**Background**

People who film themselves or make video calls at a desk have poor, one-sided light and nowhere to stand the phone. We want a desk ring light on a small folding tripod, with a phone holder in the middle of the ring, so that light reaches the face from all round the lens.

**Goals**

- Ring 180 to 220 mm across, with a clear opening of at least 120 mm.
- Warm, neutral and cool white, in at least eight brightness steps. The light is soft, with no separate bright points. Changing it must not shake the picture.
- Holds phones 62 to 76 mm wide and up to 250 g, upright or on their side. It grips with at least 7 N and takes no more than 25 N to open fully.
- The lamp leans at least 20 degrees every way, and at least 75 degrees one way for light from low down. It stays where it is set, with the phone in place.
- With the ring upright and a 250 g phone, it stands on a 10 degree slope.
- The legs fold together and stay folded, as a handle.

**Constraints**

- At most 360 mm high, with the legs inside a 360 mm circle. At most 400 g without the phone.
- Runs from a USB-A socket, 5 V and 2 A, and draws no more than 1.8 A. The socket may be 0.8 m from the controls.
- The stand and the lamp join through the 1/4-20 UNC camera thread (ISO 1222), engaged at least 4 mm, so that either can be used with other equipment.
- Dry rooms only.
- 200,000 a year. It is a cheap product, and cost weighs heavily in every choice.
- The maker is a plastics moulder with a small metal and electronics shop. Its moulds may have slides, but no unscrewing cores. Assembly is by hand, with small presses.

The designer's answer:

**What the brief asks of the structure**

- The phone weighs 2.5 N. The ring, phone holder and their fittings should come to about 2 N.
- Laid flat, both act about 0.125 m from the tilting joint: 4.5 N × 0.125 m = 0.56 N m. I design the joint for 0.6 N m.
- The whole product with phone weighs about 6 N. As an upper bound, one leg carries all of it.

**Where things go**

1. **The phone rides on the lamp.** An arm from the stand would have to reach about 150 mm up to the ring's middle, and each change of aim would leave the phone behind. A short gooseneck from the ring's inner edge moves with the lamp. Clamp and phone, about 3 N at no more than 0.11 m, load it with 0.33 N m; the bought 7.5 mm tube holds 0.6.

2. **The controls lie on the table.** Keys on the ring would save a case and one lead, but each press would push on a lamp that stands on a ball joint. A four-key controller sits in the lead, with 900 mm of lead on each side. The lamp's side needs the slack for turning and tilting.

**Light from a shallow ring**

3. **The ring is 200 mm outside, 140 inside and 24 deep.** An edge-lit light guide would be more even, but adds a large clear moulding and a reflector. I use 160 LEDs facing forward, 80 warm and 80 cool, behind 1.4 mm of opal polycarbonate. About 9 mm of air between them blurs the dots. Each colour has a row of its own, on either side of the board's screws, with its LEDs about π × 170 mm / 80 = 6.7 mm apart. Half as many would be cheaper, but 13 mm apart, and the dots would show faintly.

4. **Current.** 160 × 10 mA = 1.6 A, or 8 W at 5 V, through a resettable fuse at the controller board's input that carries as much. The series resistors come to 1.25 ohm together, the leads add about 0.27 and the fuse about 0.05, so the real current is nearer 2 V / 1.57 ohm = 1.3 A.

5. **The housing carries the load.** It is a 2 mm ABS trough. A spine joins the lower boss, for the stand, to the upper one, for the gooseneck. Brass 1/4-20 inserts sit in 3.3 mm of plastic, and their flanges stop them at depth. The diffuser snaps under a ramped rib with 0.4 mm of overlap, which strips off the mould core without a slide.

**A ball that locks from one small knob**

6. **A wedge lifts the seat.** An M4 screw straight onto the ball would be simpler. But it would touch at a point, mark the ball and hardly resist turning about its own line. Instead the screw's flat point drives a zinc wedge under a 40 degree ramp on an acetal seat, which presses the 13.5 mm ball into the lip of the head body.
   - 0.25 N m on the knob gives about 440 N of thrust at a friction of 0.15.
   - The wedge turns that into 440 / (tan 48.5° + 0.15) = 340 N of lift.
   - I estimate 0.85 N m of hold.
   - The ramp is far steeper than the friction angles, so the seat releases.
   - The seat can sink only 1 mm, onto the base plug, so it stays on the wedge.

7. **Tilt.** The 6 mm stem meets the lip at 25 degrees all round. One 7 mm slot lets it down to 85.

8. **A knurled disc locks the lamp.** It runs up the stud against the lower boss as a jam nut, so the lamp does not unscrew when turned.

**Legs that stand on stops, not on pins**

9. **Geometry.** The legs reach 181.5 mm from their pivots and slope at 24.2 degrees. The feet touch the table out to a radius of 172 mm, so the tipping line between two feet is 172 × cos 60° = 86 mm from the axis. Feet at 157 mm would put it at 78 mm, where a lamp with a 250 g phone is about to tip when it leans 25 degrees toward the phone's side.

10. **Stops.** Each tongue meets a sloped roof in the hub, and its tail rests on the cap's boss, so the 3 mm pin carries little. At the roof the tongue sees 6 N × 156 mm over 6 × 9² / 6 = 81 mm³, about 12 MPa. ABS yields at about 40, so even a notch that doubles the stress is covered.

11. **Folding.** A wave washer on each side of the tongue is squeezed by 0.3 mm at 70 N/mm and gives about 20 N of side pressure. The legs' mitred undersides close into a handle.

**A phone clamp for one hand**

12. **A sliding jaw on two sprung rods.** A screw clamp would grip harder but needs both hands. The gap at the tips runs from 55 to 79 mm. Each spring gives 0.13 N/mm, so the pair gives 0.26 × 30 = 7.8 N closed and 0.26 × 54 = 14.0 N open. Both jaws lean in by 10 degrees and draw the phone onto the back pad.
   - Phone and hand push on the jaw above its rods, so the rods rub. I take a friction of 0.3.
   - A 62 mm phone opens the jaw by about 4 mm and touches it up to 14 mm above the rods, which bear over 52 mm. That leaves 0.26 × 34 / (1 + 2 × 0.3 × 14 / 52) = 7.6 N of grip.
   - Fully open, the rods bear over 32 mm. A pull at the tip, 21 mm above them, takes 14.0 / (1 − 2 × 0.3 × 21 / 32) = 23 N.
   - Springs of 0.18 N/mm and a gap of 85 mm would take 22 to 28 N at the pad, and more at the tip.

13. **Portrait to landscape.** Four acetal fingers on the clamp's cover snap over a 17 mm ball on the gooseneck. A nut with a 15 degree cone closes them. The nut never touches the ball, so it turns with the clamp and the setting stays.

**How the pieces are made**

- **Injection moulded ABS:** housing, hub, cap, legs, disc, knob, nut, clamp body, jaw and controller shells. They need draft, even walls and open hidden sides. The nut's thread is six lugs over windows, which avoids an unscrewing core.
- **Other mouldings:** opal PC diffuser, acetal seat, acetal clamp cover with its outside thread formed by two slides, glass-filled nylon neck ball.
- **Moulded over metal:** hub on its stud, knob on its screw, neck ball on the gooseneck.
- **Die-cast zinc:** head body, tapped afterwards and painted; wedge, tumbled.
- **Cold-headed steel with rolled threads:** hub, ball and neck studs, and lock screw. The rods are headed and knurled.
- **Turned aluminium:** base plug, M16 × 1 outside and 1/4-20 inside.
- **Pressed:** silicone keypad, rubber feet. **Die-cut:** self-adhesive rubber pads.
- **Own boards and springs:** two circuit boards and the coiled jaw springs.
- **Bought:** gooseneck, leads with plug and strain reliefs, inserts, screws, pins, wave washers.

**Order of assembly**

1. Fit feet, pins and washers to the legs, push them into the hub and screw on the cap.
2. Load ball stud, seat and greased wedge into the head from below. Close it with the plug and epoxy, cured before the head meets the hub; an anaerobic locker could crack the ABS. Add knob and disc.
3. Press the hot inserts into the housing, fit the strain relief, solder and screw down the LED board, test it and snap on the diffuser.
4. Solder the leads to the controller board and snap the shells over board and keypad.
5. Lay the sprung rods in the clamp body, screw on the cover, press on the jaw and stick on the pads.
6. Mould the ball on the gooseneck and swage on its stud.
7. Screw tripod, head, lamp and gooseneck together. Drop the nut over the ball, snap on the clamp and run the nut up.

**Check against the brief**

| Target | Verdict |
|---|---|
| Ring and opening | Met: 200 and 140 mm; 203 and 138 measured over the bosses, for 180 to 220 and at least 120 |
| Three whites, eight steps | To be tested: ten steps planned, firmware still to be written |
| No separate points | To be tested: in warm or cool white the 80 lit LEDs are 6.7 mm apart, behind 9 mm of air; a lit sample must show whether the dots are gone |
| Controls do not shake the picture | Met: they lie on the table |
| Phone 62 to 76 mm, upright or on its side | Met: 55 to 79 mm at the tips, and the clamp turns on its ball |
| Grip 7 N | To be tested: 7.6 N estimated on a 62 mm phone, after friction |
| Opening 25 N | To be tested: 23 N estimated at the tip, with friction |
| Lean 20 and 75 degrees | Joint: met, 25 and 85. Stand: missed at 75 with a 250 g phone, as it tips unless the slot lies over a leg |
| Holds its aim | To be tested: 0.85 N m estimated at the lamp's ball, 0.56 needed; the clamp's ball is not worked out |
| 10 degree slope | To be tested: about 13.5 estimated, phone centred |
| Stays folded | To be tested; the washers' friction must first be worked out against the weight of a level leg |
| Height, leg circle | Met: 333 and 355 mm, 360 allowed for each |
| Mass | To be tested: 365 g estimated with leads, 400 allowed; a complete sample must be weighed |
| Current | Met: about 1.3 A, 1.8 allowed; to pass that at 5.25 V, the LEDs would have to drop under 5.25 − 1.8 × 1.57 = 2.4 V, and white ones take about 3 |
| Lead to the socket | Met: 0.9 m for 0.8 |
| Camera threads | Between stand and lamp: met, 4.7 mm at the hub and 6.4 at the lamp, at least 4 asked. Other equipment wider than 25 mm: missed at the hub, as it rests on the raised rim and gets 4.7 − 0.8 = 3.9 mm; the rim must be 0.2 mm lower |
| No unscrewing cores | Met: lugs over windows in the nut, slides for the clamp cover, all other machine threads in metal |
| Dry rooms only | Nothing is sealed, so the leaflet must state this limit |
| Cost, 200,000 a year | Not costed: pieces, moulds and assembly time must be worked out for that number before release |

**Weak spots**

- With a 250 g phone, the stand has only about 86 − 78 = 8 mm left before it tips when the lamp leans 25 degrees toward the phone's side between two legs; this has to be tested. Laid in the slot, the lamp tips it unless the slot lies over a leg. The leaflet must say so. The hub's stud must become a captive screw tightened from below, so that a key, clear of other equipment, can hold the slot over a leg; whether its head finds room between the legs, spread and folded, must still be checked.
- The head turns without a stop, so the lead winds up if the lamp is turned on and on. It needs a stop, or a plug at the lamp so that the lead can be unwound.
- The fuse sits behind the supply lead. A short in that lead is left to the supply, which must limit its own current; the leaflet must ask for one that does.
- The diffuser can be prised off. Only 5 V lie behind it, but a pull test must show that the snap holds in use.
- The wedge is unhardened zinc and relies on its grease. If it wears in a test of repeated locking, it must become steel.
- About 32 N on the ring would overload the disc and the boss above it. Short of the end of its swing, the ball should slip first, at about 0.85 N m / 0.1 m = 8.5 N pressing down on the side of the rim. At the end nothing slips, so disc and boss must be made stronger.
- The clamp body has sharp inside corners, and some mould shut-offs, there and in the nut and controller base, are steeper than I would like, at under 2 degrees. The corners must be rounded and the shut-offs eased before the moulds are cut.

**Open points**

- The model that follows still has the fixed stud; it draws neither LEDs nor fuse.
- The captive screw holds up its release, for safety.

design.py (build123d, millimetres) builds the pieces and their assembly, and ends with product, the parts list, where each made piece names the folder of its shop programs. Its other words: bodies: what moves as one, the first standing still; joins: how the copies of a body hold; joints: a tree, each at 0 in the pose drawn; after: joints that move first; holds_by: the pair that keeps a setting, or hand, or load; lifted: off the floor for this move; flexible: thin and springy; stops: copies that meet at the end of a range; followers: pushed along until they touch; springs: their two ends; cables: drawn only; order: each copy with the way it comes from, and how far; show: about six seconds of the product at work; comes_out: pulls right out; flexes: a piece that bends as the hinge; seat: steadied by a rider; limbs: a latch, tab or flap that bends as part of its piece; carries: the load of its use; yearly: how many are made in a year; spec: the ratings, loads, sizes and flows of such a product; turn: leaves its place by turning. Part 1 of 2:

FILE: design.py
"""Desk ring light with phone clamp, ball head and folding table tripod."""
from math import asin, cos, degrees, radians, sin, sqrt, tan

from build123d import *


DRAFT, WALL, PLAY = 1, 2, 0.15
UNC_D, UNC_PITCH, UNC_GRIP = 6.35, 1.27, 6.4  # 1/4-20 UNC camera thread, and the length of the studs in the lamp
INSERT_D, INSERT_WALL, SHORT_INSERT = 8, 3.3, 4.8  # hole for a knurled 1/4-20 heat-set insert, and the plastic round it
FLANGE_R, FLANGE_T = 4.75, 0.8  # stops the lamp's inserts at their depth
SCREW_D, SHORT_SCREW, LONG_SCREW, PILOT_D, CLEAR_D = 2.2, 6.5, 9.5, 1.75, 2.5  # thread-forming screws

# Hub: z runs up from the seam with its cap
HUB_Z, HUB_H, HUB_WAIST = 71.25, 15.5, 4.5
HUB_TOP_R, HUB_R, HUB_FOOT_R = 14.5, 16, 15
DISH_R, DISH = 12.5, 0.8  # the top is sunk inside a rounded rim
CAP_T, CAP_R = 3.5, 11.5
CAP_SCREW_R, CAP_SINK = 9, 2
REST_R, REST_Z = 5.9, 2.2  # boss of the cap, on which the legs' tails rest
HUB_STUD_L, HEX_AF, HEX_T, HEX_Z = 4.7, 13, 3, 10  # tripod screw to ISO 1222, with its hexagon head moulded in
PIVOT_R, PIN_D, PIN_L, PIN_HOLE = 10, 3, 14, 3.3
WASHER_D, WASHER_BORE, WASHER_T, WASHER_H = 7, 3.2, 0.2, 0.9  # light spring washers, squeezed to 0.6
WASHER_Y, WASHER_SEAT_R, LEAD_IN = 4.2, 4.1, (0.4, 0.8)  # and the chamfer that takes them into their slot

# Leg: x runs from the pivot to the toe
LEG_SLOPE, SHOULDER, KNEE, LEG_L = 24.2, 9.5, 31.5, 181.5
CROWN_Z, CROWN_R = -5.5, (10.5, 13.3, 12.2, 10.8)  # axis of the round back; its radii at shoulder, knee, shin and toe
FLANK, EDGE_Z, LEG_HALF, TOE_Z, BLEND = 30, -3.2, (11.4, 7.8), 1.2, 2  # the flanks' lean and lower edge; half widths at shoulder and toe
TONGUE_W, TONGUE_R, SLOT_W, HEEL_Z = 9, 4.5, 9.6, -5.8
LEG_WALL, FORK_X, FORK_W, GUSSET = 2.6, 3, 3, 22
EYE_R, TAIL_R = 3.9, 4.2  # round the pin; how near the tail comes to the hub's axis
FOOT_PROUD, FOOT_Z = 0.3, -5.2  # how far the rubber foot stands under the leg's end, and its inner edge

# Ball head: z runs up from the ball's centre
BALL_Z, STEM_R, MOUNT_Z = 109.25, 3, 20.5
HEAD_TOP, HEAD_STEP, HEAD_SHOULDER, HEAD_FOOT = 6.5, -2.2, -4.5, -20
HEAD_R, HEAD_NECK_R, PLUG_R = 11.1, 9.25, 8.6
DISC_R, DISC_RIM, DISC_H, DISC_FLUTES = 11.5, 3.2, 5.6, 60
KNOB_R, KNOB_Z, KNOB_T, KNOB_HUB_R = 8.5, 9, 4.5, 4.5
WING_T, WING_H = 2.4, 3.5
BALL_R, HEAD_BORE_R, BORE_DRAFT, STUD_THREAD = 6.75, 6.85, 0.6, 13.4
HEAD_SWING, HEAD_DROP, TILT_SLOT = 25, 85, 7  # tilt all round, and in the slot at the back
PLUG_H, PLUG_THREAD, PLUG_PITCH, PLUG_RELIEF, PLUG_TAP, PLUG_DRILL = 8, 16, 1, 1.5, 6, 8  # M16 x 1
SEAT_R, SEAT_BORE_R, SEAT_TOP, SEAT_DROP = 6.8, 4, -3.3, 1  # it can sink this far, onto the plug
SEAT_KEY_R, SEAT_KEY_W = 7.7, 2  # keeps its ramp toward the lock screw
GATE_ROOM = 0.6  # the key bears on its flanks; its groove is this much deeper, and clears the gate's vestige on its back
RAMP, WEDGE_TOP, WEDGE_W, WEDGE_LAND, WEDGE_BACK = 40, -7.9, 11.8, 0.8, 1.3  # too steep to stick; it can go back this far
LOCK_Z, LOCK_TURN = -9.8, 138
LOCK_D, LOCK_PITCH, LOCK_THREAD, LOCK_POINT_R, LOCK_TIP = 4, 0.7, 8, 1.5, 5  # M4 with a flat point
LOCK_L, LOCK_HEAD, LOCK_AF = 9.5, 3, 6

# Lamp: z runs from the housing's back to the front
RING_R, RING_HALF = 85, 15  # middle and half width of the band: 200 outside, 140 inside
LOWER_Y, LOWER_W, UPPER_Y, UPPER_W = -103, 35, -68.2, 16  # bearing faces of the two bosses
RING_DEPTH, SEAM_Z, BACK_R, FRONT_R, STUD_Z = 24, 15.5, 9, 4, 4.4
DIFFUSER_T, LEDGE_Z, REBATE = 1.4, 12, 13.65
BEAD, BEAD_Z, BEAD_RAMP, CATCH = 13.55, 13.9, 30, 0.4  # the diffuser's snap bead, and how far the housing's rib reaches over it
BOARD_T, BOARD_HALF, POST_R, PAD_ANGLE = 1, 10, 2.4, 306
LEAD_ANGLE, LEAD_D, CORE_D, PAD_PITCH = 279, 3.5, 1.2, 4.2
RELIEF_W, RELIEF_NECK, RELIEF_TIGHT, RELIEF_FLANGE, RELIEF_L = 7.2, 5.5, 0.2, 2, 10  # square, so that no lead can twist

# Gooseneck and its fittings
NECK_D, NECK_BORE, NECK_PITCH = 7.5, 4, 2.1
FERRULE_R, FERRULE_L, SLEEVE_R, SLEEVE_END = 4.5, 15.5, 4.9, -22
NECK_GRIP, SLEEVE_TURNS, STUD_RELIEF, STUD_RELIEF_R = 8, 4, 1.4, 2.4
FERRULE_BORE, FERRULE_LEAD = 7.7, 0.25  # before it is swaged
SWIVEL_R, SWIVEL_STEM_R, SWIVEL_SWING, SLEEVE_TOP = 8.5, 3.5, 40, -12.5  # the 17 mm ball of phone mounts
SWIVEL_CORE_R, SWIVEL_FLAT = 4.3, 6.7

# Phone clamp: z runs from the cover's back toward the phone
CLAMP_L, CLAMP_TIP_L, CLAMP_H, CLAMP_T, MIDDLE_L, SEAM_BULGE = 71, 67.5, 25.5, 10.5, 52, 2.1
JAW_X, JAW_Z, JAW_LEAN, STROKE = 31, 26, 10, 24  # the jaws lean in over the phone; the gap at their tips opens from 55 to 79
PAD_T, PAD_SINK, BACK_PAD, JAW_PAD = 1, 0.5, (49.5, 23), (13, 21)
NUT_R, NUT_FRONT, NUT_BACK, NUT_RIBS = 12.75, 9.5, -5.5, 8
COVER_T, COVER_SCREW_X, CORE_W = 1.8, 14.5, 5.3
ROD_D, ROD_L, ROD_HEAD_D, ROD_HEAD, ROD_TIGHT = 3, 63.5, 6.2, 1.6, 0.09  # tight by so much at the bottom of its drafted hole
ROD_Y, ROD_Z, CHANNEL, SPRING_CHANNEL, SPRING_X = 7.5, 5.1, 6.6, 5.4, -23
SPRING_D, SPRING_WIRE, SPRING_COILS, SPRING_L, SPRING_FREE = 5.1, 0.5, 50, 54, 84  # the pair gives 8 to 14 N

# Collet behind the clamp: z runs from the ball's centre toward the phone
SOCKET_Z, SOCKET_R, SOCKET_BORE_R, SOCKET_TIGHT = 14, 10, 7.9, 0.03
FINGER_LIP, FINGER_TIP, SLIT_W, SLIT_TOP = -2, -2.6, 1.6, 12  # the lips reach past the ball's equator, and still strip off their core
CONE_TOP, CONE, NUT_THROAT = 0.8, 15, -4.2
SOCKET_PITCH, THREAD_H, THREAD_CREST, THREAD_FLANK, THREAD_Z, THREAD_TURNS = 2, 0.8, 0.6, 25, 2.6, 4  # moulded
NUT_LUGS, LUG_ARC, WINDOW_W = 6, 27, 5.3  # the nut's thread is one turn of lugs, each over a window, so that it needs no unscrewing core

# Controller on the lead
CASE_L, CASE_W, CASE_HALF = 80, 22, 6
PCB_L, PCB_W, PCB_Z, PCB_PAD_X = 64, 15, 3.6, 29.5
KEYS, KEY_PITCH, KEY_R, KEY_SWING, KEY_GAP, SWITCH_H = 4, 9, 3, 4.8, 0.3, 1.9  # KMR2 switches, which travel 0.2
KEYPAD, KEYPAD_WEB, KEYPAD_SQUEEZE = (36, 14), 1, 0.3
HOOK_X, HOOK_Y, HOOK_W, HOOK_T, HOOK_Z, HOOK_H, HOOK_SLOT, BARB = 12, 8.7, 6, 1, 2.3, 1.3, 1.1, 0.45

TRIPOD_TURN, LAMP_TILT, LAMP_LEAN = 103, 8, 2.3
NECK_TURN, NECK_R, NECK_BEND = 6, 59, 55
CLAMP_TILT, CLAMP_ROLL, NUT_TURN = 37, 3, 30
CASE_AT, CASE_TURN, USB_GAP = (-30.4, 240.7), 79, 30  # the controller lies on the table behind the legs
LOOP_X, LOOP_Y, LOOP_R, RETURN_R = 224, 15, 16, 12.5  # the slack of the lamp's lead lies in a loop beside it


def polar(r, angle):
    return r * cos(radians(angle)), r * sin(radians(angle))


def lean(height, angle=DRAFT):
    return height * tan(radians(angle))


def on_ball(r, z):
    return sqrt(r * r - z * z), z


def lip(ball_r, stem_r, swing, top):
    """The edge of a socket's mouth and the top of its flare, for a stem that swings so far."""
    r, z = polar(ball_r, 90 - swing - degrees(asin(stem_r / ball_r)))
    return (r, z), (r + lean(top - z, swing), top)


def profile(*points):
    """A closed outline in the XZ plane. A third number rounds that corner."""
    with BuildSketch() as outline:
        Polygon(*[p[:2] for p in points], align=None)
        for x, z, radius in (p for p in points if len(p) == 3):
            fillet(outline.vertices().sort_by_distance((x, z, 0))[0], radius)
    return Plane.XZ * outline.face()


def band(*points):
    """A ring section from its outer half, mirrored about the ring's middle."""
    return profile(*[(RING_R + x, *p) for x, *p in points], *[(RING_R - x, *p) for x, *p in reversed(points)])


def arch(r, top):
    """A half round below the origin, with drafted sides that rise to top."""
    with BuildSketch() as outline:
        with BuildLine():
            ThreePointArc((-r, 0), (0, -r), (r, 0))
            Polyline((r, 0), (r + lean(top), top), (-r - lean(top), top), (-r, 0))
        make_face()
    return outline.sketch


def insert_bore():
    """Through both bosses of the lamp, with a recess for the lower insert's flange."""
    r, length = INSERT_D / 2, UPPER_Y - LOWER_Y
    with BuildPart() as bore:
        revolve(profile((0, 0), (FLANGE_R + PLAY, 0), (FLANGE_R + 0.1, -FLANGE_T), (r + 0.2, -FLANGE_T), (r + 0.03, -FLANGE_T - 0.4), (r - 0.04, -length), (0, -length)))
    return INSERT_SEATS[0] * bore.part


def on_bead(r):
    """A point of the ramp on which the diffuser's bead is held."""
    return RING_R + r, BEAD_Z + (BEAD - r) / tan(radians(BEAD_RAMP))


def ramp():
    """The plane on which wedge and seat meet."""
    return Plane(Pos(LOCK_TIP - WEDGE_LAND, 0, WEDGE_TOP) * Rot(0, -RAMP, 0))


def seat_key(play=0, room=0):
    """The seat's key; with play at its flanks and room at its back, its groove in the head."""
    with BuildPart() as key:
        with BuildSketch(Plane.XY.offset(SEAT_TOP + 3 * play)), Locations((-SEAT_KEY_R - room, 0)):
            Rectangle(2 + room, SEAT_KEY_W + 2 * play, align=(Align.MIN, Align.CENTER))
        extrude(amount=HEAD_FOOT, taper=-BORE_DRAFT)
    return key.part


def slot_mouth():
    """The chamfers on a leg's slot, to both sides of the seam between hub and cap."""
    half = [(SLOT_W / 2 - 0.05, -LEAD_IN[1]), (SLOT_W / 2 + LEAD_IN[0], 0), (SLOT_W / 2 - 0.05, LEAD_IN[1])]
    with BuildPart() as mouth:
        with BuildSketch(Plane.YZ.offset(PIVOT_R - WASHER_SEAT_R)):
            Polygon(*half, *[(-y, z) for y, z in reversed(half)], align=None)
        extrude(amount=PIVOT_R)
    return mouth.part


def thread_turn(root, crest, arc=360):
    """A turn of the thread of collet or nut, or part of one, from z = 0 up."""
    half, foot = THREAD_CREST / 2, THREAD_CREST / 2 + lean(abs(crest - root), THREAD_FLANK)
    with BuildPart() as turn:
        with BuildLine():
            Helix(SOCKET_PITCH, SOCKET_PITCH * arc / 360, SOCKET_R)
        sweep(profile((root, -foot), (crest, -half), (crest, half), (root, foot)), is_frenet=True)
    return turn.part


def on_thread(angle):
    return Pos(0, 0, LUG_Z + SOCKET_PITCH * angle / 360) * Rot(0, 0, angle)


def collet_slit():
    with BuildPart() as slit:
        with BuildSketch(Plane.XZ), Locations((0, SLIT_TOP - SLIT_W / 2)):
            add(arch(SLIT_W / 2, SOCKET_Z + 1), rotation=180)
        extrude(amount=NUT_R, both=True)
    return slit.part


def nut_windows():
    """From the nut's back up to each lug of its thread."""
    with BuildPart() as windows:
        for angle in LUG_ANGLES:
            with BuildSketch(on_thread(angle)):
                Circle(NUT_BORE_R + 0.05)
                with Locations((SOCKET_R, 0)):
                    Rectangle(6, WINDOW_W, mode=Mode.INTERSECT)
            extrude(amount=2 * NUT_BACK - NUT_FRONT, taper=-0.5)
    return windows.part


def on_cone(z):
    return SOCKET_R - lean(CONE_TOP - z, CONE), z


def barrel(length, height, bulge, corner=0):
    """A rectangle with arched ends."""
    x, y = length / 2 - bulge, height / 2
    with BuildSketch() as outline:
        with BuildLine():
            ThreePointArc((x, -y), (length / 2, 0), (x, y))
            Line((x, y), (-x, y))
            ThreePointArc((-x, y), (-length / 2, 0), (-x, -y))
            Line((-x, -y), (x, -y))
        make_face()
        if corner:
            fillet(outline.vertices(), corner)
    return outline.sketch


def pilot(depth):
    """The cored hole for a thread-forming screw, from z = 0 up."""
    with BuildPart() as hole:
        Cone(PILOT_D / 2 + 0.04, PILOT_D / 2 + 0.04 - lean(depth, 0.6), depth, align=UP)
    return hole.part


def along_neck(angle):
    return Pos(0, -NECK_R) * Rot(angle, 0, 0) * Pos(0, NECK_R)


def floor_x(z, above=0):
    """How far along a spread leg the floor, or a level above it, crosses the height z."""
    return (PIVOT_Z - above + z * cos(radians(LEG_SLOPE))) / sin(radians(LEG_SLOPE))


UP = (Align.CENTER, Align.CENTER, Align.MIN)
DOWN = (Align.CENTER, Align.CENTER, Align.MAX)
FLIP, HEX_TURN = Rot(180, 0, 0), Rot(0, 0, 30)  # the stud's flats face the legs and the cap's screws
PIVOT, PIVOT_Z = Pos(PIVOT_R, 0, PIN_D / 2) * Rot(0, LEG_SLOPE, 0), HUB_Z + PIN_D / 2
HEEL = PIN_D / 2 + CAP_T  # meets the cap when the leg is folded
FOOT_REACH = (Pos(0, 0, HUB_Z) * PIVOT * Pos(floor_x(FOOT_Z), 0, FOOT_Z)).position.X
TAIL = [(p.X, p.Z) for p in ((PIVOT.inverse() * Pos(r, 0, REST_Z)).position for r in (TAIL_R, PIVOT_R - 2))]  # its underside, level when the leg is spread
TAIL_X, PLUG_RIM = TAIL[0][0] - 0.05, BALL_Z + HEAD_FOOT - HUB_Z - HUB_H
PLUG_TOP, BOSS_R = HEAD_FOOT - PLUG_RIM + PLUG_H, INSERT_D / 2 + INSERT_WALL
ROD_END = SPRING_X + SPRING_L + ROD_HEAD  # the end wall backs the heads while the jaw is pressed on, and when it snaps shut
KEYPAD_H = 2 * CASE_HALF - WALL - PCB_Z - BOARD_T
SOLE = [(floor_x(EDGE_Z, FOOT_PROUD), EDGE_Z), (floor_x(TOE_Z, FOOT_PROUD), TOE_Z), (LEG_L, CROWN_Z + CROWN_R[-1] + 0.5)]
HEAD_LIP = lip(BALL_R, STEM_R, HEAD_SWING, HEAD_TOP)
NUT_BORE_R, LUG_ANGLES = SOCKET_R + THREAD_H + PLAY, [360 * (k + 0.5) / NUT_LUGS for k in range(NUT_LUGS)]
LUG_Z = THREAD_Z + SOCKET_PITCH * (1 + NUT_TURN / 360) + THREAD_CREST + lean(THREAD_H - PLAY, THREAD_FLANK)  # they bear on the collet's second turn
POSTS = [polar(RING_R, PAD_ANGLE + 45 + 90 * k) for k in range(4)]
INSERT_SEATS = [Pos(0, y, STUD_Z) * Rot(turn, 0, 0) for y, turn in ((LOWER_Y, 90), (UPPER_Y, -90))]
LEAD_HOLE = polar(RING_R, LEAD_ANGLE)
CAP_SCREWS = [polar(CAP_SCREW_R, 60 + 120 * k) for k in range(3)]
WASHERS = [Rot(turn, 0, 0) * Pos(0, 0, WASHER_Y) for turn in (90, -90)]
RODS, COVER_SCREWS = [(0, ROD_Y), (0, -ROD_Y)], [(-COVER_SCREW_X, 0), (COVER_SCREW_X, 0)]
HOOKS = [Pos(x, 0) * Rot(0, 0, turn) for x in (HOOK_X, -HOOK_X) for turn in (90, -90)]
KEY_SPOTS = [(KEY_PITCH * (k - (KEYS - 1) / 2), 0) for k in range(KEYS)]


def make_hub():
    with BuildPart() as slot:  # its roof and the cap's boss stop the leg
        with BuildSketch(), Locations((PIVOT_R + 2, 0)):
            Rectangle(16, SLOT_W)
        extrude(amount=HEX_Z - WALL, taper=DRAFT)
        split(bisect_by=Plane(PIVOT).offset(TONGUE_R), keep=Keep.BOTTOM)
        for length, height in ((7, HEX_Z - WALL), (4, HUB_H - 2.5)):  # room for the folded leg's tail, and coring
            with BuildSketch(), Locations((PIVOT_R + 2.5 - length / 2, 0)):
                Rectangle(length, SLOT_W)
            extrude(amount=height, taper=DRAFT)
        with BuildSketch(Plane.XZ), Locations((PIVOT_R, 0)):  # pin seat
            SlotOverall(2 * PIN_D + 0.2, PIN_D + 0.1, rotation=90)
        extrude(amount=PIN_L / 2 + PLAY, both=True)
    stud, mouth, rim, post = HEX_TURN * make_hub_stud(), slot_mouth(), HUB_H + DISH, REST_Z + PLAY
    with BuildPart() as hub:
        revolve(profile((REST_R + 0.2, 0), (HUB_FOOT_R, 0), (HUB_R, HUB_WAIST), (HUB_TOP_R, rim, 1.8), (DISH_R, rim), (DISH_R - DISH / 2, HUB_H), (0, HUB_H),
                        (0, HEX_Z), (2, HEX_Z), (2.15, post), (REST_R + PLAY, post)))
        add(stud, mode=Mode.SUBTRACT)
        with PolarLocations(0, 3):
            add(slot, mode=Mode.SUBTRACT)
            add(mouth, mode=Mode.SUBTRACT)
        with BuildSketch(), PolarLocations(12, 3, 60):  # coring
            RectangleRounded(1.8, 6.5, 0.6)
        extrude(amount=HUB_H - 3.5, taper=DRAFT, mode=Mode.SUBTRACT)
        with Locations(CAP_SCREWS):
            add(pilot(HUB_H - 3.5), mode=Mode.SUBTRACT)
    return hub.part


def make_hub_stud():
    root, start, top = UNC_D / 2 - 0.4, HUB_H - 0.5, HUB_H + HUB_STUD_L
    with BuildPart() as stud:
        with BuildSketch(Plane.XY.offset(HEX_Z)):
            RegularPolygon(HEX_AF / 2, 6, major_radius=False)
        extrude(amount=HEX_T)
        revolve(profile((0, HEX_Z), (root, HEX_Z), (root, start), (UNC_D / 2, start), (UNC_D / 2, top), (0, top)))
    return stud.part


def make_hub_cap():
    mouth, top = Pos(0, 0, CAP_T) * slot_mouth(), CAP_T + REST_Z
    with BuildPart() as cap:
        revolve(profile((0, 0), (CAP_R, 0), (HUB_FOOT_R - 0.4, CAP_T - 1.3, 2), (HUB_FOOT_R, CAP_T), (REST_R, CAP_T), (REST_R - 0.05, top),
                        (2.6, top), (2.5, WALL + 0.5), (0, WALL + 0.5)))
        with BuildSketch(), PolarLocations(PIVOT_R - TONGUE_R + 5.7, 3):
            Rectangle(12, SLOT_W + 0.1)
        extrude(amount=top, taper=DRAFT, mode=Mode.SUBTRACT)
        with PolarLocations(0, 3):
            add(mouth, mode=Mode.SUBTRACT)
        with Locations(Rot(180, 0, 0)), Locations(CAP_SCREWS):
            CounterBoreHole(CLEAR_D / 2, SCREW_D + 0.1, CAP_SINK)
    return cap.part

def leg_form(inset):
    """A round back between two flat flanks; with an inset, the hollow under it."""
    start, end = SHOULDER + inset, LEG_L - 1.4 * inset
    radii = [CROWN_R[0] + (CROWN_R[1] - CROWN_R[0]) * inset / (KNEE - SHOULDER), *CROWN_R[1:]]
    with BuildPart() as form:
        for x, half, r in zip((SHOULDER, LEG_L), LEG_HALF, (CROWN_R[1], CROWN_R[-1])):
            w, z, top = half - inset * cos(radians(FLANK)), EDGE_Z - inset * sin(radians(FLANK)), CROWN_Z + r - inset + 0.6
            under = [(w + 0.3, z - 6)] if inset else [(w + lean(HEEL_Z - z, 90 - FLANK), HEEL_Z)]  # mitres, on which folded legs close
            right = [*under, (w, z), (w - lean(top - z, FLANK), top)]
            with BuildSketch(Plane.YZ.offset(x)):
                Polygon(*right, *[(-y, z) for y, z in reversed(right)], align=None)
        loft(ruled=True)
        crown = [(x, CROWN_Z + r - inset) for x, r in zip((start + 0.3, KNEE, (KNEE + LEG_L) / 2, end), radii)]
        revolve(profile((start, CROWN_Z), (end + 0.1 * inset, CROWN_Z), *reversed(crown)), Axis((0, 0, CROWN_Z), (1, 0, 0)), mode=Mode.INTERSECT)
        if not inset:
            fillet([e for e in form.edges() if e.center().Z > 1 and abs(e.center().Y) > 1 and e.bounding_box().size.X > 3], BLEND)
    return form.part

def make_leg():
    half = [(TONGUE_W / 2 - lean(-HEEL_Z), HEEL_Z), (TONGUE_W / 2, 0), (TONGUE_W / 2 - lean(TONGUE_R), TONGUE_R, 1)]
    with BuildPart() as tongue:  # it runs on under the back as two gussets
        extrude(profile((0, -EYE_R), (2, -EYE_R), (FORK_X, -TONGUE_R), (HEEL, -TONGUE_R), (HEEL, HEEL_Z), (SHOULDER + LEG_WALL, HEEL_Z + 0.6),
                        (GUSSET, 1.5), (GUSSET + 0.1, TONGUE_R), (1.5, TONGUE_R), (0, EYE_R)), TONGUE_W, both=True)
        Cylinder(EYE_R, 2 * TONGUE_W, rotation=(90, 0, 0))
        extrude(profile(*TAIL, (-1, EYE_R - 0.2), (TAIL_X + 0.1, 0.9), (TAIL_X, 0)), TONGUE_W, both=True)  # tail
        extrude(Rot(0, 0, 90) * profile(*half, *[(-y, *p) for y, *p in reversed(half)]), KNEE, both=True, mode=Mode.INTERSECT)
    outside, hollow = leg_form(0), leg_form(LEG_WALL)
    with BuildPart() as leg:
        add(outside)
        add(hollow, mode=Mode.SUBTRACT)
        add(tongue)
        with BuildSketch(Plane.XY.offset(HEEL_Z)), Locations(((FORK_X + KNEE) / 2, 0)):  # coring
            Rectangle(KNEE - FORK_X, FORK_W)
        extrude(amount=TONGUE_R - 2.2 - HEEL_Z, taper=DRAFT, mode=Mode.SUBTRACT)
        extrude(profile((floor_x(-10, FOOT_PROUD), -10), (LEG_L + 5, -10), (LEG_L + 5, SOLE[2][1]), SOLE[2], SOLE[1]), 15, both=True, mode=Mode.SUBTRACT)
        Cylinder(PIN_HOLE / 2, PIN_L, rotation=(90, 0, 0), mode=Mode.SUBTRACT)
        with Locations(WASHERS):
            Cylinder(WASHER_SEAT_R, 1, align=UP, mode=Mode.SUBTRACT)
    return leg.part


def make_foot():
    hollow = Pos(-FOOT_REACH, 0, HUB_Z) * PIVOT * leg_form(LEG_WALL)
    with BuildPart() as foot:  # a wedge that fills the toe of the channel
        extrude(profile((0, 0), (20, 0), (20, 10), (0.5, 10)), 10, both=True)
        add(hollow, mode=Mode.INTERSECT)
    return foot.part


def make_base_plug():
    r, root, bore = PLUG_THREAD / 2, PLUG_THREAD / 2 - 0.75, UNC_D / 2
    with BuildPart() as plug:
        revolve(profile((bore, 0), (PLUG_R, 0), (PLUG_R, PLUG_RIM), (root, PLUG_RIM), (root, PLUG_RIM + PLUG_RELIEF),
                        (r, PLUG_RIM + PLUG_RELIEF), (r, PLUG_H - 0.7), (r - 0.7, PLUG_H), (bore, PLUG_H)))
    return plug.part


def make_head_body(tapped=True):
    (edge, mouth), groove = HEAD_LIP, Rot(0, 0, LOCK_TURN) * seat_key(PLAY, GATE_ROOM)
    with BuildPart() as body:
        revolve(profile((HEAD_BORE_R + lean(-HEAD_FOOT, BORE_DRAFT), HEAD_FOOT), (HEAD_R - 0.25, HEAD_FOOT, 1.5), (HEAD_R, HEAD_SHOULDER),
                        (HEAD_NECK_R + 0.5, HEAD_STEP), (HEAD_NECK_R + 0.05, HEAD_STEP), (HEAD_NECK_R - 0.1, HEAD_TOP, 1.5),
                        mouth, edge, on_ball(BALL_R, 2), (HEAD_BORE_R, 0)))
        Sphere(BALL_R, mode=Mode.SUBTRACT)
        with BuildSketch(Plane.XZ):  # tilt slot at the back
            Circle(TILT_SLOT / 2)
            Polygon(*[(s * (TILT_SLOT / 2 + lean(z, 1.5)), z) for s, z in ((-1, 0), (1, 0), (1, 8), (-1, 8))], align=None)
        extrude(amount=-HEAD_R - 1, mode=Mode.SUBTRACT)
        add(groove, mode=Mode.SUBTRACT)
        if tapped:
            with Locations((0, 0, HEAD_FOOT)):
                Cylinder(PLUG_THREAD / 2, PLUG_TAP, align=UP, mode=Mode.SUBTRACT)
                Cylinder((PLUG_THREAD - PLUG_PITCH) / 2, PLUG_DRILL, align=UP, mode=Mode.SUBTRACT)
            with Locations(Pos(0, 0, LOCK_Z) * Rot(0, 0, LOCK_TURN) * Rot(0, 90, 0)):
                Cylinder(LOCK_D / 2, HEAD_R + 1, align=UP, mode=Mode.SUBTRACT)
    return body.part


def make_ball_stud():
    start, top = MOUNT_Z + UNC_GRIP - STUD_THREAD, MOUNT_Z + UNC_GRIP
    with BuildPart() as stud:
        Sphere(BALL_R)
        revolve(profile((0, 0), (STEM_R, 0), (STEM_R, start - 0.4), (STEM_R - 0.25, start), (UNC_D / 2, start), (UNC_D / 2, top), (0, top)))
    return stud.part


def make_ball_seat():
    key, foot = seat_key(), PLUG_TOP + SEAT_DROP
    with BuildPart() as seat:  # a cup that stands on the wedge
        revolve(profile((SEAT_BORE_R + lean(SEAT_TOP - foot), foot), (SEAT_R + lean(SEAT_TOP - foot, BORE_DRAFT), foot), (SEAT_R, SEAT_TOP), (SEAT_BORE_R, SEAT_TOP)))
        add(key)
        split(bisect_by=Plane.XY.offset(foot))
        split(bisect_by=ramp())
        Sphere(BALL_R, mode=Mode.SUBTRACT)
    return seat.part


def make_wedge():
    back, length = LOCK_TIP + lean(LOCK_Z - PLUG_TOP, BORE_DRAFT), (WEDGE_TOP - PLUG_TOP - 1) / tan(radians(RAMP)) + WEDGE_LAND
    with BuildPart() as wedge:  # greased; the lock screw pushes it over the plug and under the seat
        with BuildSketch(Plane.XY.offset(PLUG_TOP)):
            with Locations((back, 0)):
                Rectangle(length, WEDGE_W, align=(Align.MAX, Align.CENTER))
            with Locations((-WEDGE_BACK, 0)):
                Circle(HEAD_BORE_R + 0.15, mode=Mode.INTERSECT)
        extrude(amount=WEDGE_TOP - PLUG_TOP, taper=BORE_DRAFT)
        split(bisect_by=ramp(), keep=Keep.BOTTOM)
    return wedge.part


def make_lock_screw():
    r = LOCK_D / 2
    with BuildPart() as screw:
        revolve(profile((0, 0), (LOCK_POINT_R, 0), (r, r - LOCK_POINT_R), (r, LOCK_L), (0, LOCK_L)))
        with BuildSketch(Plane.XY.offset(LOCK_L)):
            RegularPolygon(LOCK_AF / 2, 6, major_radius=False)
        extrude(amount=LOCK_HEAD)
    return screw.part


def make_knob():
    top, under = KNOB_Z + KNOB_T, KNOB_Z + KNOB_T - WALL
    screw = make_lock_screw()
    with BuildPart() as knob:
        revolve(profile((0, LOCK_THREAD + 0.3), (KNOB_HUB_R - 0.1, LOCK_THREAD + 0.3), (KNOB_HUB_R, under), (KNOB_R - 1.7, under),
                        (KNOB_R - 1.6, KNOB_Z), (KNOB_R, KNOB_Z), (KNOB_R - 0.1, top, 1.5), (0, top)))
        with BuildPart():  # wing for finger and thumb
            with BuildSketch(Plane.XY.offset(top)):
                Rectangle(2 * KNOB_R, WING_T)
            extrude(amount=WING_H, taper=3)
            with BuildSketch(Plane.XZ), Locations((0, top)):
                Ellipse(KNOB_R - 1.7, WING_H - 0.1)
            extrude(amount=WING_T, both=True, mode=Mode.INTERSECT)
        add(screw, mode=Mode.SUBTRACT)
    return knob.part


def make_disc():
    r, clear = INSERT_D / 2, UNC_D / 2 + PLAY
    seat = [(r + 0.25, 0), (r + 0.03, -0.4), (r - 0.02, -SHORT_INSERT), (clear, -SHORT_INSERT), (clear, -DISC_H)]  # a lead-in, and a step that stops the insert
    with BuildPart() as disc:
        revolve(profile(*seat, (r + 1.5, -DISC_H), (DISC_R - 1, -DISC_RIM - 0.4), (DISC_R - lean(DISC_RIM), -DISC_RIM), (DISC_R, 0)))
        with BuildSketch(), PolarLocations(BOSS_R + 1.1, 12):  # coring
            Circle(1)
        extrude(amount=-WALL, taper=DRAFT, mode=Mode.SUBTRACT)
        with BuildSketch(), PolarLocations(DISC_R + 0.1, DISC_FLUTES):
            Circle(0.4)
        extrude(amount=-DISC_H, taper=-DRAFT, mode=Mode.SUBTRACT)
    return disc.part


def make_housing():
    slope, inner, bore, crest = lean(SEAM_Z, 1.5), RING_HALF - WALL, insert_bore(), on_bead(BEAD - CATCH)
    with BuildPart() as trough:
        revolve(band((RING_HALF - slope, 0, BACK_R), (RING_HALF, SEAM_Z)))
    with BuildPart() as room:  # with the rebates for the diffuser
        revolve(band((inner - slope, WALL, BACK_R - WALL), (inner - 0.1, LEDGE_Z), (REBATE, LEDGE_Z), (REBATE + 0.05, SEAM_Z)))
        # The snap rib is ramped both ways, so that it strips off the core and the lamp can be prised open
        revolve(profile(on_bead(REBATE + 0.1), crest, (crest[0], crest[1] + PLAY), (RING_R + REBATE + 0.1, SEAM_Z)), mode=Mode.SUBTRACT)
        with BuildSketch(Plane.XZ.offset(RING_R)), Locations((0, STUD_Z)):  # bridge between the two inserts
            add(arch(BOSS_R, STUD_Z), rotation=180)
        extrude(amount=RING_HALF, both=True, mode=Mode.SUBTRACT)
        with Locations([(x, y, 0) for x, y in POSTS]):  # board posts
            Cone(POST_R + lean(LEDGE_Z), POST_R, LEDGE_Z, align=UP, mode=Mode.SUBTRACT)
    with BuildPart() as housing:
        with BuildSketch(Plane.XZ.offset(-LOWER_Y)), Locations((0, SEAM_Z / 2)):  # lower boss
            Trapezoid(LOWER_W, SEAM_Z, 90 - DRAFT, rotation=180)
        extrude(amount=-12)
        with BuildSketch(), Locations([(s * (LOWER_W / 2 + BOSS_R - WALL + 0.4) / 2, LOWER_Y + WALL + 6) for s in (1, -1)]):  # coring
            Rectangle(LOWER_W / 2 - BOSS_R - WALL - 0.4, 12.8)
        extrude(amount=SEAM_Z - WALL, taper=0.6, mode=Mode.SUBTRACT)
        with BuildSketch(Plane.XY.offset(SEAM_Z)), Locations((0, UPPER_Y)):  # upper boss
            Trapezoid(UPPER_W + 15, 3, 22, align=(Align.CENTER, Align.MAX))
        extrude(amount=STUD_Z + FLANGE_R + 0.3 - SEAM_Z, taper=0.6)
        with BuildSketch(Plane.XZ.offset(-LOWER_Y)), Locations((0, STUD_Z)):  # spine from boss to boss
            add(arch(BOSS_R, SEAM_Z - STUD_Z))
        extrude(amount=LOWER_Y - UPPER_Y + FLANGE_T)
        add(trough)
        add(room, mode=Mode.SUBTRACT)
        add(bore, mode=Mode.SUBTRACT)
        with Locations([Pos(x, y, LEDGE_Z) * FLIP for x, y in POSTS]):
            add(pilot(LEDGE_Z - WALL - 1), mode=Mode.SUBTRACT)
        with Locations(LEAD_HOLE):
            Box(RELIEF_NECK - RELIEF_TIGHT, RELIEF_NECK - RELIEF_TIGHT, WALL, align=UP, mode=Mode.SUBTRACT)
    return housing.part


def make_diffuser():
    spigot, foot = BEAD - CATCH - 0.1, LEDGE_Z + 0.4
    with BuildPart() as diffuser:
        revolve(band((spigot - 0.05, foot), (spigot, SEAM_Z), (RING_HALF - 0.3, SEAM_Z), (RING_HALF - 1.4, RING_DEPTH, FRONT_R)))
        revolve(profile((RING_R + spigot - 0.1, foot), (RING_R + BEAD, BEAD_Z - 0.2), on_bead(BEAD), on_bead(spigot - 0.1)))
        revolve(band((spigot - 1.1, foot), (spigot - 1.3, RING_DEPTH - DIFFUSER_T, FRONT_R - 1)), mode=Mode.SUBTRACT)
    return diffuser.part


def make_led_board():
    with BuildPart() as board:
        with BuildSketch():
            Circle(RING_R + BOARD_HALF)
            Circle(RING_R - BOARD_HALF, mode=Mode.SUBTRACT)
            with Locations(POSTS):
                Circle(CLEAR_D / 2, mode=Mode.SUBTRACT)
        extrude(amount=BOARD_T)
    return board.part


def make_neck_stud(bore=NECK_D):
    """As swaged on the gooseneck; with a wider bore, the blank."""
    r, floor, sleeve = UNC_D / 2, FERRULE_L - NECK_GRIP, sqrt(FERRULE_R ** 2 + (bore ** 2 - NECK_D ** 2) / 4)
    with BuildPart() as stud:
        revolve(profile((0, -UNC_GRIP), (r, -UNC_GRIP), (r, -STUD_RELIEF), (STUD_RELIEF_R, -STUD_RELIEF), (STUD_RELIEF_R, 0), (FERRULE_R, 0, 0.4),
                        (FERRULE_R, floor - 0.5), (sleeve, floor), (sleeve, FERRULE_L), (bore / 2 + FERRULE_LEAD, FERRULE_L),
                        (bore / 2, FERRULE_L - 2 * FERRULE_LEAD), (bore / 2, floor), (0, floor)))
    return stud.part


def neck_turn():
    r, half = NECK_D / 2, NECK_PITCH / 2 - 0.15
    with BuildPart() as turn:
        revolve(profile((r - 1, -half), (r, -half, 0.5), (r, half, 0.5), (r - 1, half)))
    return turn.part


def neck_end(turns):
    """A straight length of gooseneck, from its cut end at z = 0 down."""
    turn = neck_turn()
    with BuildPart() as end:
        Cylinder(NECK_D / 2 - 0.6, (turns + 0.5) * NECK_PITCH, align=DOWN)
        Hole(NECK_BORE / 2)
        with Locations([(0, 0, -NECK_PITCH * k) for k in range(turns + 1)]):
            add(turn)
        split(bisect_by=Plane.XY, keep=Keep.BOTTOM)
    return end.part


def make_gooseneck():
    turns, turn, end = int(radians(NECK_BEND) * NECK_R / NECK_PITCH), neck_turn(), neck_end(SLEEVE_TURNS)
    with BuildPart() as neck:  # the wound wire is drawn as rings on a tube
        with BuildSketch():
            Circle(NECK_D / 2 - 0.6)
            Circle(NECK_BORE / 2, mode=Mode.SUBTRACT)
        revolve(axis=Axis((0, -NECK_R, 0), (1, 0, 0)), revolution_arc=NECK_BEND)
        with Locations([along_neck(NECK_BEND * (k + 0.5) / turns) for k in range(turns)]):
            add(turn)
        with Locations(along_neck(NECK_BEND) * Pos(0, 0, (SLEEVE_TURNS + 0.5) * NECK_PITCH)):
            add(end)
        revolve(profile((NECK_BORE / 2, -NECK_GRIP), (NECK_D / 2, -NECK_GRIP), (NECK_D / 2, 0), (NECK_BORE / 2, 0)))
    return neck.part


def make_neck_ball():
    floor, step, bore = SLEEVE_END + SLEEVE_TURNS * NECK_PITCH, SLEEVE_R - SWIVEL_STEM_R, NECK_BORE / 2
    tube = Pos(0, 0, floor) * neck_end(SLEEVE_TURNS)
    with BuildPart() as ball:  # moulded on the gooseneck, and keyed between its turns
        Sphere(SWIVEL_R)
        revolve(profile((bore + 0.5, SLEEVE_END), (SLEEVE_R - 0.55, SLEEVE_END), (SLEEVE_R, SLEEVE_END + 2), (SLEEVE_R, SLEEVE_TOP), (SWIVEL_STEM_R, SLEEVE_TOP + step),
                        (SWIVEL_STEM_R, 0), (0, 0), (0, floor), (bore + 0.5, floor)))
        add(tube, mode=Mode.SUBTRACT)
        revolve(profile((0, floor), (bore, floor), (bore + 0.1, -4.5), (SWIVEL_CORE_R - 0.15, -2, 2), (SWIVEL_CORE_R, SWIVEL_R), (0, SWIVEL_R)), mode=Mode.SUBTRACT)  # coring
        split(bisect_by=Plane.XY.offset(SWIVEL_FLAT), keep=Keep.BOTTOM)
    return ball.part


def make_socket_nut():
    lug, windows = thread_turn(NUT_BORE_R + 0.3, SOCKET_R + PLAY, LUG_ARC), nut_windows()
    mouth, cone = SWIVEL_STEM_R / cos(radians(SWIVEL_SWING)) + lean(-NUT_BACK, SWIVEL_SWING), on_cone(CONE_TOP + 0.4)
    with BuildPart() as nut:  # its cone closes the collet's fingers; it never touches the ball
        revolve(profile((NUT_BORE_R + 0.05, NUT_FRONT), (NUT_BORE_R - 0.03, cone[1]), cone, on_cone(NUT_THROAT), (mouth, NUT_BACK),
                        (NUT_R - 0.15, NUT_BACK, 0.8), (NUT_R, NUT_FRONT)))
        with BuildSketch(Plane.XY.offset(NUT_FRONT)), PolarLocations(NUT_R + 0.3, NUT_RIBS):
            SlotOverall(2.6, 2.2)
        extrude(amount=1.5 - NUT_FRONT, taper=DRAFT)
        add(windows, mode=Mode.SUBTRACT)
        with Locations([on_thread(angle - LUG_ARC / 2) for angle in LUG_ANGLES]):
            add(lug)
    return nut.part


def clamp_form(sliding):
    """The closed clamp's outer form, on one side of the sliding jaw's arched seam."""
    with BuildPart() as fixed:
        extrude(barrel(MIDDLE_L, CLAMP_H + 1, SEAM_BULGE), JAW_Z / 2, taper=0 if sliding else 0.6)
        Box(CLAMP_L, CLAMP_H + 2, JAW_Z, align=(Align.MIN, Align.CENTER, Align.MIN))
    top = JAW_X - lean(JAW_Z - CLAMP_T, JAW_LEAN)
    with BuildPart() as form:
        loft([barrel(CLAMP_L, CLAMP_H, 1.2, 3), Pos(0, 0, JAW_Z) * barrel(CLAMP_TIP_L, CLAMP_H - 2 * lean(JAW_Z), 1.2, 2.5)], ruled=True)
        extrude(profile((-JAW_X, CLAMP_T, 0.8), (JAW_X, CLAMP_T, 0.8), (top, JAW_Z), (-top, JAW_Z)), CLAMP_H, both=True, mode=Mode.SUBTRACT)
        fillet(form.edges().group_by(Axis.Z)[-1], 1)
        fillet([e for e in form.edges() if abs(e.center().Z - CLAMP_T) < 0.01 and e.length > MIDDLE_L], 0.4)
        fillet(form.edges().group_by(Axis.Z)[0], 1.2)
        add(fixed, mode=Mode.SUBTRACT if sliding else Mode.INTERSECT)
    return form.part

def make_clamp_body():
    form, stop, boss = clamp_form(False), SPRING_X + SPRING_L - STROKE, 1.25 * SCREW_D
    recess, seam = barrel(BACK_PAD[0] + 0.6, BACK_PAD[1] + 0.6, 1.6, 0.8), [barrel(MIDDLE_L + gap, CLAMP_H + 1, SEAM_BULGE) for gap in (0.8, -0.4)]
    with BuildPart() as body:
        add(form)
        split(bisect_by=Plane.XY.offset(COVER_T))
        with BuildSketch(Plane.XY.offset(COVER_T)), Locations([((SPRING_X + stop + 1) / 2, y) for _, y in RODS]):  # spring channels
            Rectangle(stop + 1 - SPRING_X, SPRING_CHANNEL)
        extrude(amount=ROD_Z + SPRING_CHANNEL / 2 - COVER_T, taper=0.5, mode=Mode.SUBTRACT)
        with BuildSketch(Plane.XY.offset(COVER_T)):  # wider channels, whose ends stop the rods' heads, and coring
            with Locations([((stop + ROD_END + 0.05) / 2, y) for _, y in RODS]):
                Rectangle(ROD_END + 0.05 - stop, CHANNEL)
            for start, end in ((SPRING_X, -COVER_SCREW_X - boss), (boss - COVER_SCREW_X, COVER_SCREW_X - boss), (COVER_SCREW_X + boss, ROD_END)):
                with Locations(((start + end) / 2, 0)):
                    Rectangle(end - start, CORE_W)
        extrude(amount=CHANNEL, taper=0.5, mode=Mode.SUBTRACT)
        with Locations([(SPRING_X - 2, y, ROD_Z) for _, y in RODS]):  # rod guides
            Cylinder(ROD_D / 2 + PLAY, 5, rotation=(0, 90, 0), mode=Mode.SUBTRACT)
            Box(5, ROD_D + 2 * PLAY, ROD_Z, align=DOWN, mode=Mode.SUBTRACT)
        with Locations([(x, y, COVER_T) for x, y in COVER_SCREWS]):
            add(pilot(CHANNEL), mode=Mode.SUBTRACT)
        with BuildSketch(Plane.XY.offset(CLAMP_T)):  # line that mirrors the sliding jaw's seam
            add(seam[0])
            add(seam[1], mode=Mode.SUBTRACT)
            split(bisect_by=Plane.YZ)
            add(recess)
        extrude(amount=-PAD_SINK, mode=Mode.SUBTRACT)
    return body.part


def make_clamp_cover():
    form, turn, slit = clamp_form(False), thread_turn(SOCKET_R - 0.2, SOCKET_R + THREAD_H), collet_slit()
    cup = SWIVEL_R - SOCKET_TIGHT
    edge, _ = on_ball(cup, FINGER_LIP)
    with BuildPart() as collet:  # four fingers that snap over the ball
        revolve(profile((SOCKET_BORE_R - 0.15, SOCKET_Z), (SOCKET_BORE_R, 0), (edge, FINGER_LIP), (edge + 0.1, FINGER_TIP), on_cone(FINGER_TIP), on_cone(CONE_TOP),
                        (SOCKET_R, SOCKET_Z - 1), (SOCKET_R + 1, SOCKET_Z)))
        Sphere(cup, mode=Mode.SUBTRACT)
        with Locations([(0, 0, THREAD_Z + k * SOCKET_PITCH) for k in range(THREAD_TURNS)]):
            add(turn)
        with PolarLocations(0, 2, angular_range=180):
            add(slit, mode=Mode.SUBTRACT)
    with BuildPart() as cover:
        add(form)
        split(bisect_by=Plane.XY.offset(COVER_T), keep=Keep.BOTTOM)
        with Locations([(SPRING_X - 1.1, y, COVER_T) for _, y in RODS]):  # tabs close the rod guides
            Box(1.8, ROD_D, ROD_Z - ROD_D / 2 - PLAY - COVER_T, align=UP)
        with Locations((0, 0, -SOCKET_Z)):
            add(collet)
        with Locations(COVER_SCREWS):
            Cylinder(CLEAR_D / 2, COVER_T, align=UP, mode=Mode.SUBTRACT)
    return cover.part


def make_sliding_jaw():
    form, r, floor = clamp_form(True), (ROD_D - ROD_TIGHT) / 2, SPRING_X + SPRING_L - ROD_L - 0.3
    depth = -MIDDLE_L / 2 - floor
    with BuildPart() as hole:  # blind, with a lead-in
        revolve(profile((0, 0), (r, 0), (r + lean(depth, 0.55), depth), (r + 0.6, depth + 1.5), (0, depth + 1.5)))
    with BuildPart() as jaw:
        add(form)
        with Locations([Pos(floor, y, ROD_Z) * Rot(0, 90, 0) for _, y in RODS]):
            add(hole, mode=Mode.SUBTRACT)
        with BuildSketch(Plane.YZ.offset(floor)), Locations((0, CLAMP_T / 2)):  # coring
            RectangleRounded(ROD_Y, CLAMP_T - 2 * WALL - 0.3, 1)
        extrude(amount=depth + 1, taper=-DRAFT, mode=Mode.SUBTRACT)
    return jaw.part


def make_rod():
    r, head = ROD_D / 2, ROD_HEAD_D / 2
    with BuildPart() as rod:  # the knurl at its tip is not drawn
        revolve(profile((0, -ROD_L), (r - 0.3, -ROD_L), (r, 0.6 - ROD_L), (r, 0), (head, 0, 0.2), (head, ROD_HEAD, 0.4), (0, ROD_HEAD)))
    return rod.part


def make_spring():
    with BuildPart() as spring:  # the coils are drawn as a sleeve
        Cylinder(SPRING_D / 2, SPRING_L, align=UP)
        Hole(SPRING_D / 2 - SPRING_WIRE)
    return spring.part


def make_back_pad():
    with BuildPart() as pad:
        extrude(barrel(*BACK_PAD, 1.55, 0.6), PAD_T)
    return pad.part


def make_jaw_pad():
    with BuildPart() as pad:
        with BuildSketch():
            RectangleRounded(*JAW_PAD, 1.5)
        extrude(amount=PAD_T)
    return pad.part


def case_half():
    """A tray with its rim at z = 0 and a notch for a strain relief in each end."""
    with BuildPart() as tray:
        for inset, mode in ((0, Mode.ADD), (WALL, Mode.SUBTRACT)):
            with BuildPart(mode=mode) as form:
                with BuildSketch():
                    RectangleRounded(CASE_L - 2 * inset, CASE_W - 2 * inset, 6 - inset)
                extrude(amount=inset - CASE_HALF, taper=DRAFT)
                fillet(form.edges().group_by(Axis.Z)[0], 2.6 - inset)
        Box(CASE_L + 2, RELIEF_NECK - RELIEF_TIGHT, RELIEF_NECK, mode=Mode.SUBTRACT)
    return tray.part


def hook_slot():
    """Frees a hook's arm from the wall, up to the underside of its barb."""
    with BuildPart() as slot:
        with BuildSketch(Plane.XY.offset(-CASE_HALF)), Locations((HOOK_Y + HOOK_SLOT / 2, 0)):
            Rectangle(HOOK_SLOT, HOOK_W + 1.4)
        extrude(amount=CASE_HALF + HOOK_Z, taper=0.6)
    return slot.part


def make_controller_base():
    tray, floor, wall = case_half(), WALL - CASE_HALF, CASE_W / 2 - WALL
    hook = [(HOOK_Y - HOOK_T + 0.03, floor), (wall + BARB, floor), (wall + BARB, HOOK_Z + 0.2), (HOOK_Y, HOOK_Z + HOOK_H), (HOOK_Y - HOOK_T + 0.12, HOOK_Z + HOOK_H)]
    slot = hook_slot()
    with BuildPart() as snap:  # an arm that springs from the floor
        extrude(profile(*hook), HOOK_W / 2, both=True)
    with BuildPart() as base:
        add(tray)
        with BuildSketch(Plane.XY.offset(floor)), GridLocations(2 * KEY_PITCH + 3, 0, 3, 1):  # ribs under the board
            Rectangle(1.2, PCB_W + 1)
        extrude(amount=PCB_Z - WALL)
        with BuildSketch(Plane.XY.offset(floor - 0.5)):  # ribs that locate its sides and ends
            with GridLocations(4 * KEY_PITCH + 6, PCB_W + 2.4, 2, 2):
                Rectangle(1.2, 2)
            with GridLocations(PCB_L + 1.6, PCB_W - 0.8, 2, 2):
                Rectangle(1.2, 5)
        extrude(amount=PCB_Z + BOARD_T - WALL + 0.9)
        with Locations(HOOKS):
            add(snap)
            add(slot, mode=Mode.SUBTRACT)
    return base.part


def make_controller_top():
    tray = case_half()
    with BuildPart() as top:
        add(tray)
        with Locations(KEY_SPOTS):
            Hole(KEY_R + 0.2)
        with Locations([(x, 0, PLAY - HOOK_Z) for x in (HOOK_X, -HOOK_X)]):  # windows for the hooks
            Box(HOOK_W + 0.4, CASE_W + 2, HOOK_H, align=DOWN, mode=Mode.SUBTRACT)
    return top.part


def make_keypad():
    with BuildPart() as keypad:
        for inset, depth, mode in ((0, KEYPAD_H, Mode.ADD), (1.2, KEYPAD_H - KEYPAD_WEB, Mode.SUBTRACT)):
            with BuildSketch(Plane.XY.offset(-KEYPAD_SQUEEZE)):  # the skirt presses the board onto its ribs
                RectangleRounded(KEYPAD[0] - 2 * inset, KEYPAD[1] - 2 * inset, 2 - inset)
            extrude(amount=depth + KEYPAD_SQUEEZE, taper=DRAFT, mode=mode)
        with Locations([(x, y, KEYPAD_H) for x, y in KEY_SPOTS]):
            Cone(KEY_R, KEY_R - 0.1, WALL + 1.2, align=UP)
            Cone(1.4, 1.5, KEYPAD_H - SWITCH_H - KEY_GAP, align=DOWN)
        fillet(keypad.edges().group_by(Axis.Z)[-1], 0.8)
    return keypad.part


def make_controller_board():
    with BuildPart() as board:
        Box(PCB_L, PCB_W, BOARD_T, align=UP)
    return board.part


def make_strain_relief():
    bore = LEAD_D / 2
    with BuildPart() as relief:
        Box(RELIEF_W, RELIEF_W, WALL + RELIEF_FLANGE, align=DOWN)
        chamfer(relief.edges().group_by(Axis.Z)[0], 1)
        with BuildSketch():
            Rectangle(RELIEF_W, RELIEF_W)
            Rectangle(RELIEF_NECK, RELIEF_NECK, mode=Mode.SUBTRACT)
        extrude(amount=-WALL, mode=Mode.SUBTRACT)
        Box(RELIEF_W, RELIEF_W, 1.5, align=UP)
        Cone(RELIEF_W / 2 - 0.1, bore + 0.7, RELIEF_L, align=UP)
        Hole(bore)
    return relief.part


def make_usb_plug():
    with BuildPart() as plug:  # its contacts are not drawn
        Box(20, 16, 8, align=(Align.MIN, Align.CENTER, Align.CENTER))
        fillet(plug.edges(), 1.5)
        revolve(profile((-8, 0), (0, 0), (0, 3), (-8, 2.4)), Axis.X)
    return plug.part


def make_usb_shell():
    with BuildPart() as shell:  # USB type A, 12 x 4.5
        with Locations((26, 0)):
            Box(12, 12, 4.5)
        with Locations((27.5, 0, 0.95)):
            Box(9, 11.4, 1.95, mode=Mode.SUBTRACT)
    return shell.part


def make_insert(length, flanged):
    with BuildPart() as insert:  # drawn at the size of its hole, without the knurl
        Cylinder(INSERT_D / 2, length, align=DOWN)
        if flanged:
            Cylinder(FLANGE_R, FLANGE_T, align=DOWN)
        Hole(UNC_D / 2)
    return insert.part


def make_pin():
    with BuildPart() as pin:
        Cylinder(PIN_D / 2, PIN_L, align=UP)
        chamfer(pin.edges().filter_by(GeomType.CIRCLE), 0.3)
    return pin.part


def make_wave_washer():
    r, bow = WASHER_D / 2, WASHER_H - WASHER_T
    with BuildPart() as washer:  # bowed, at its free height; its edges lie in the leg and its smooth crown rubs on the hub
        with BuildSketch(Plane.YZ):
            with BuildLine():
                low, high = [ThreePointArc((-r, z), (0, z + bow), (r, z)) for z in (0, WASHER_T)]
                Line(low @ 0, high @ 0)
                Line(low @ 1, high @ 1)
            make_face()
        extrude(amount=r + 1, both=True)
        Cylinder(r - 0.05, 2, align=UP, mode=Mode.INTERSECT)
        Hole(WASHER_BORE / 2)
    return washer.part


def make_screw(length):
    with BuildPart() as screw:
        revolve(profile((0, -length), (0.2, -length), (SCREW_D / 2, 1.76 - length), (SCREW_D / 2, 0), (2.1, 0), (2.1, 1.06), (1.4, 1.83), (0, 1.83)))
        with Locations((0, 0, 1.83)), PolarLocations(0, 2, angular_range=180):
            Box(2, 0.5, 1, align=DOWN, mode=Mode.SUBTRACT)
    return screw.part


# Places
HUB = Pos(0, 0, HUB_Z) * Rot(0, 0, TRIPOD_TURN)
LEGS = [HUB * Rot(0, 0, 120 * k) * PIVOT for k in range(3)]
HEAD = Pos(0, 0, BALL_Z)
SEAT = HEAD * Rot(0, 0, LOCK_TURN)
LOCK = SEAT * Pos(LOCK_TIP, 0, LOCK_Z) * Rot(0, 90, 0)
STEM = HEAD * Rot(-LAMP_TILT, -LAMP_LEAN, 0)
RING = STEM * Pos(0, STUD_Z, MOUNT_Z - LOWER_Y) * Rot(90, 0, 0)
FERRULE = STEM * Pos(0, 0, MOUNT_Z + UPPER_Y - LOWER_Y) * Rot(0, 0, NECK_TURN)
NECK = FERRULE * Pos(0, 0, FERRULE_L)
SWIVEL = NECK * along_neck(NECK_BEND) * Pos(0, 0, NECK_PITCH / 2 - SLEEVE_END)
SOCKET = SWIVEL * Rot(CLAMP_TILT, 0, 0)
CLAMP = SOCKET * Pos(0, 0, SOCKET_Z) * Rot(0, 0, CLAMP_ROLL)
GUIDES = [CLAMP * Pos(SPRING_X, y, ROD_Z) * Rot(0, 90, 0) for _, y in RODS]
JAW_PADS = [CLAMP * Rot(0, 0, turn) * Pos(-JAW_X, 0, CLAMP_T) * Rot(0, 90 + JAW_LEAN, 0) * Pos(-1.2 - JAW_PAD[0] / 2, 0) for turn in (0, 180)]
CASE = Pos(*CASE_AT, CASE_HALF) * Rot(0, 0, CASE_TURN)
PCB = CASE * Pos(0, 0, PCB_Z - CASE_HALF)
RELIEFS = [RING * Pos(*LEAD_HOLE) * FLIP, *[CASE * Pos(s * CASE_L / 2, 0) * Rot(0, s * 90, 0) for s in (-1, 1)]]
USB = CASE * Pos(CASE_L / 2 + RELIEF_L + USB_GAP, 0, 4 - CASE_HALF)
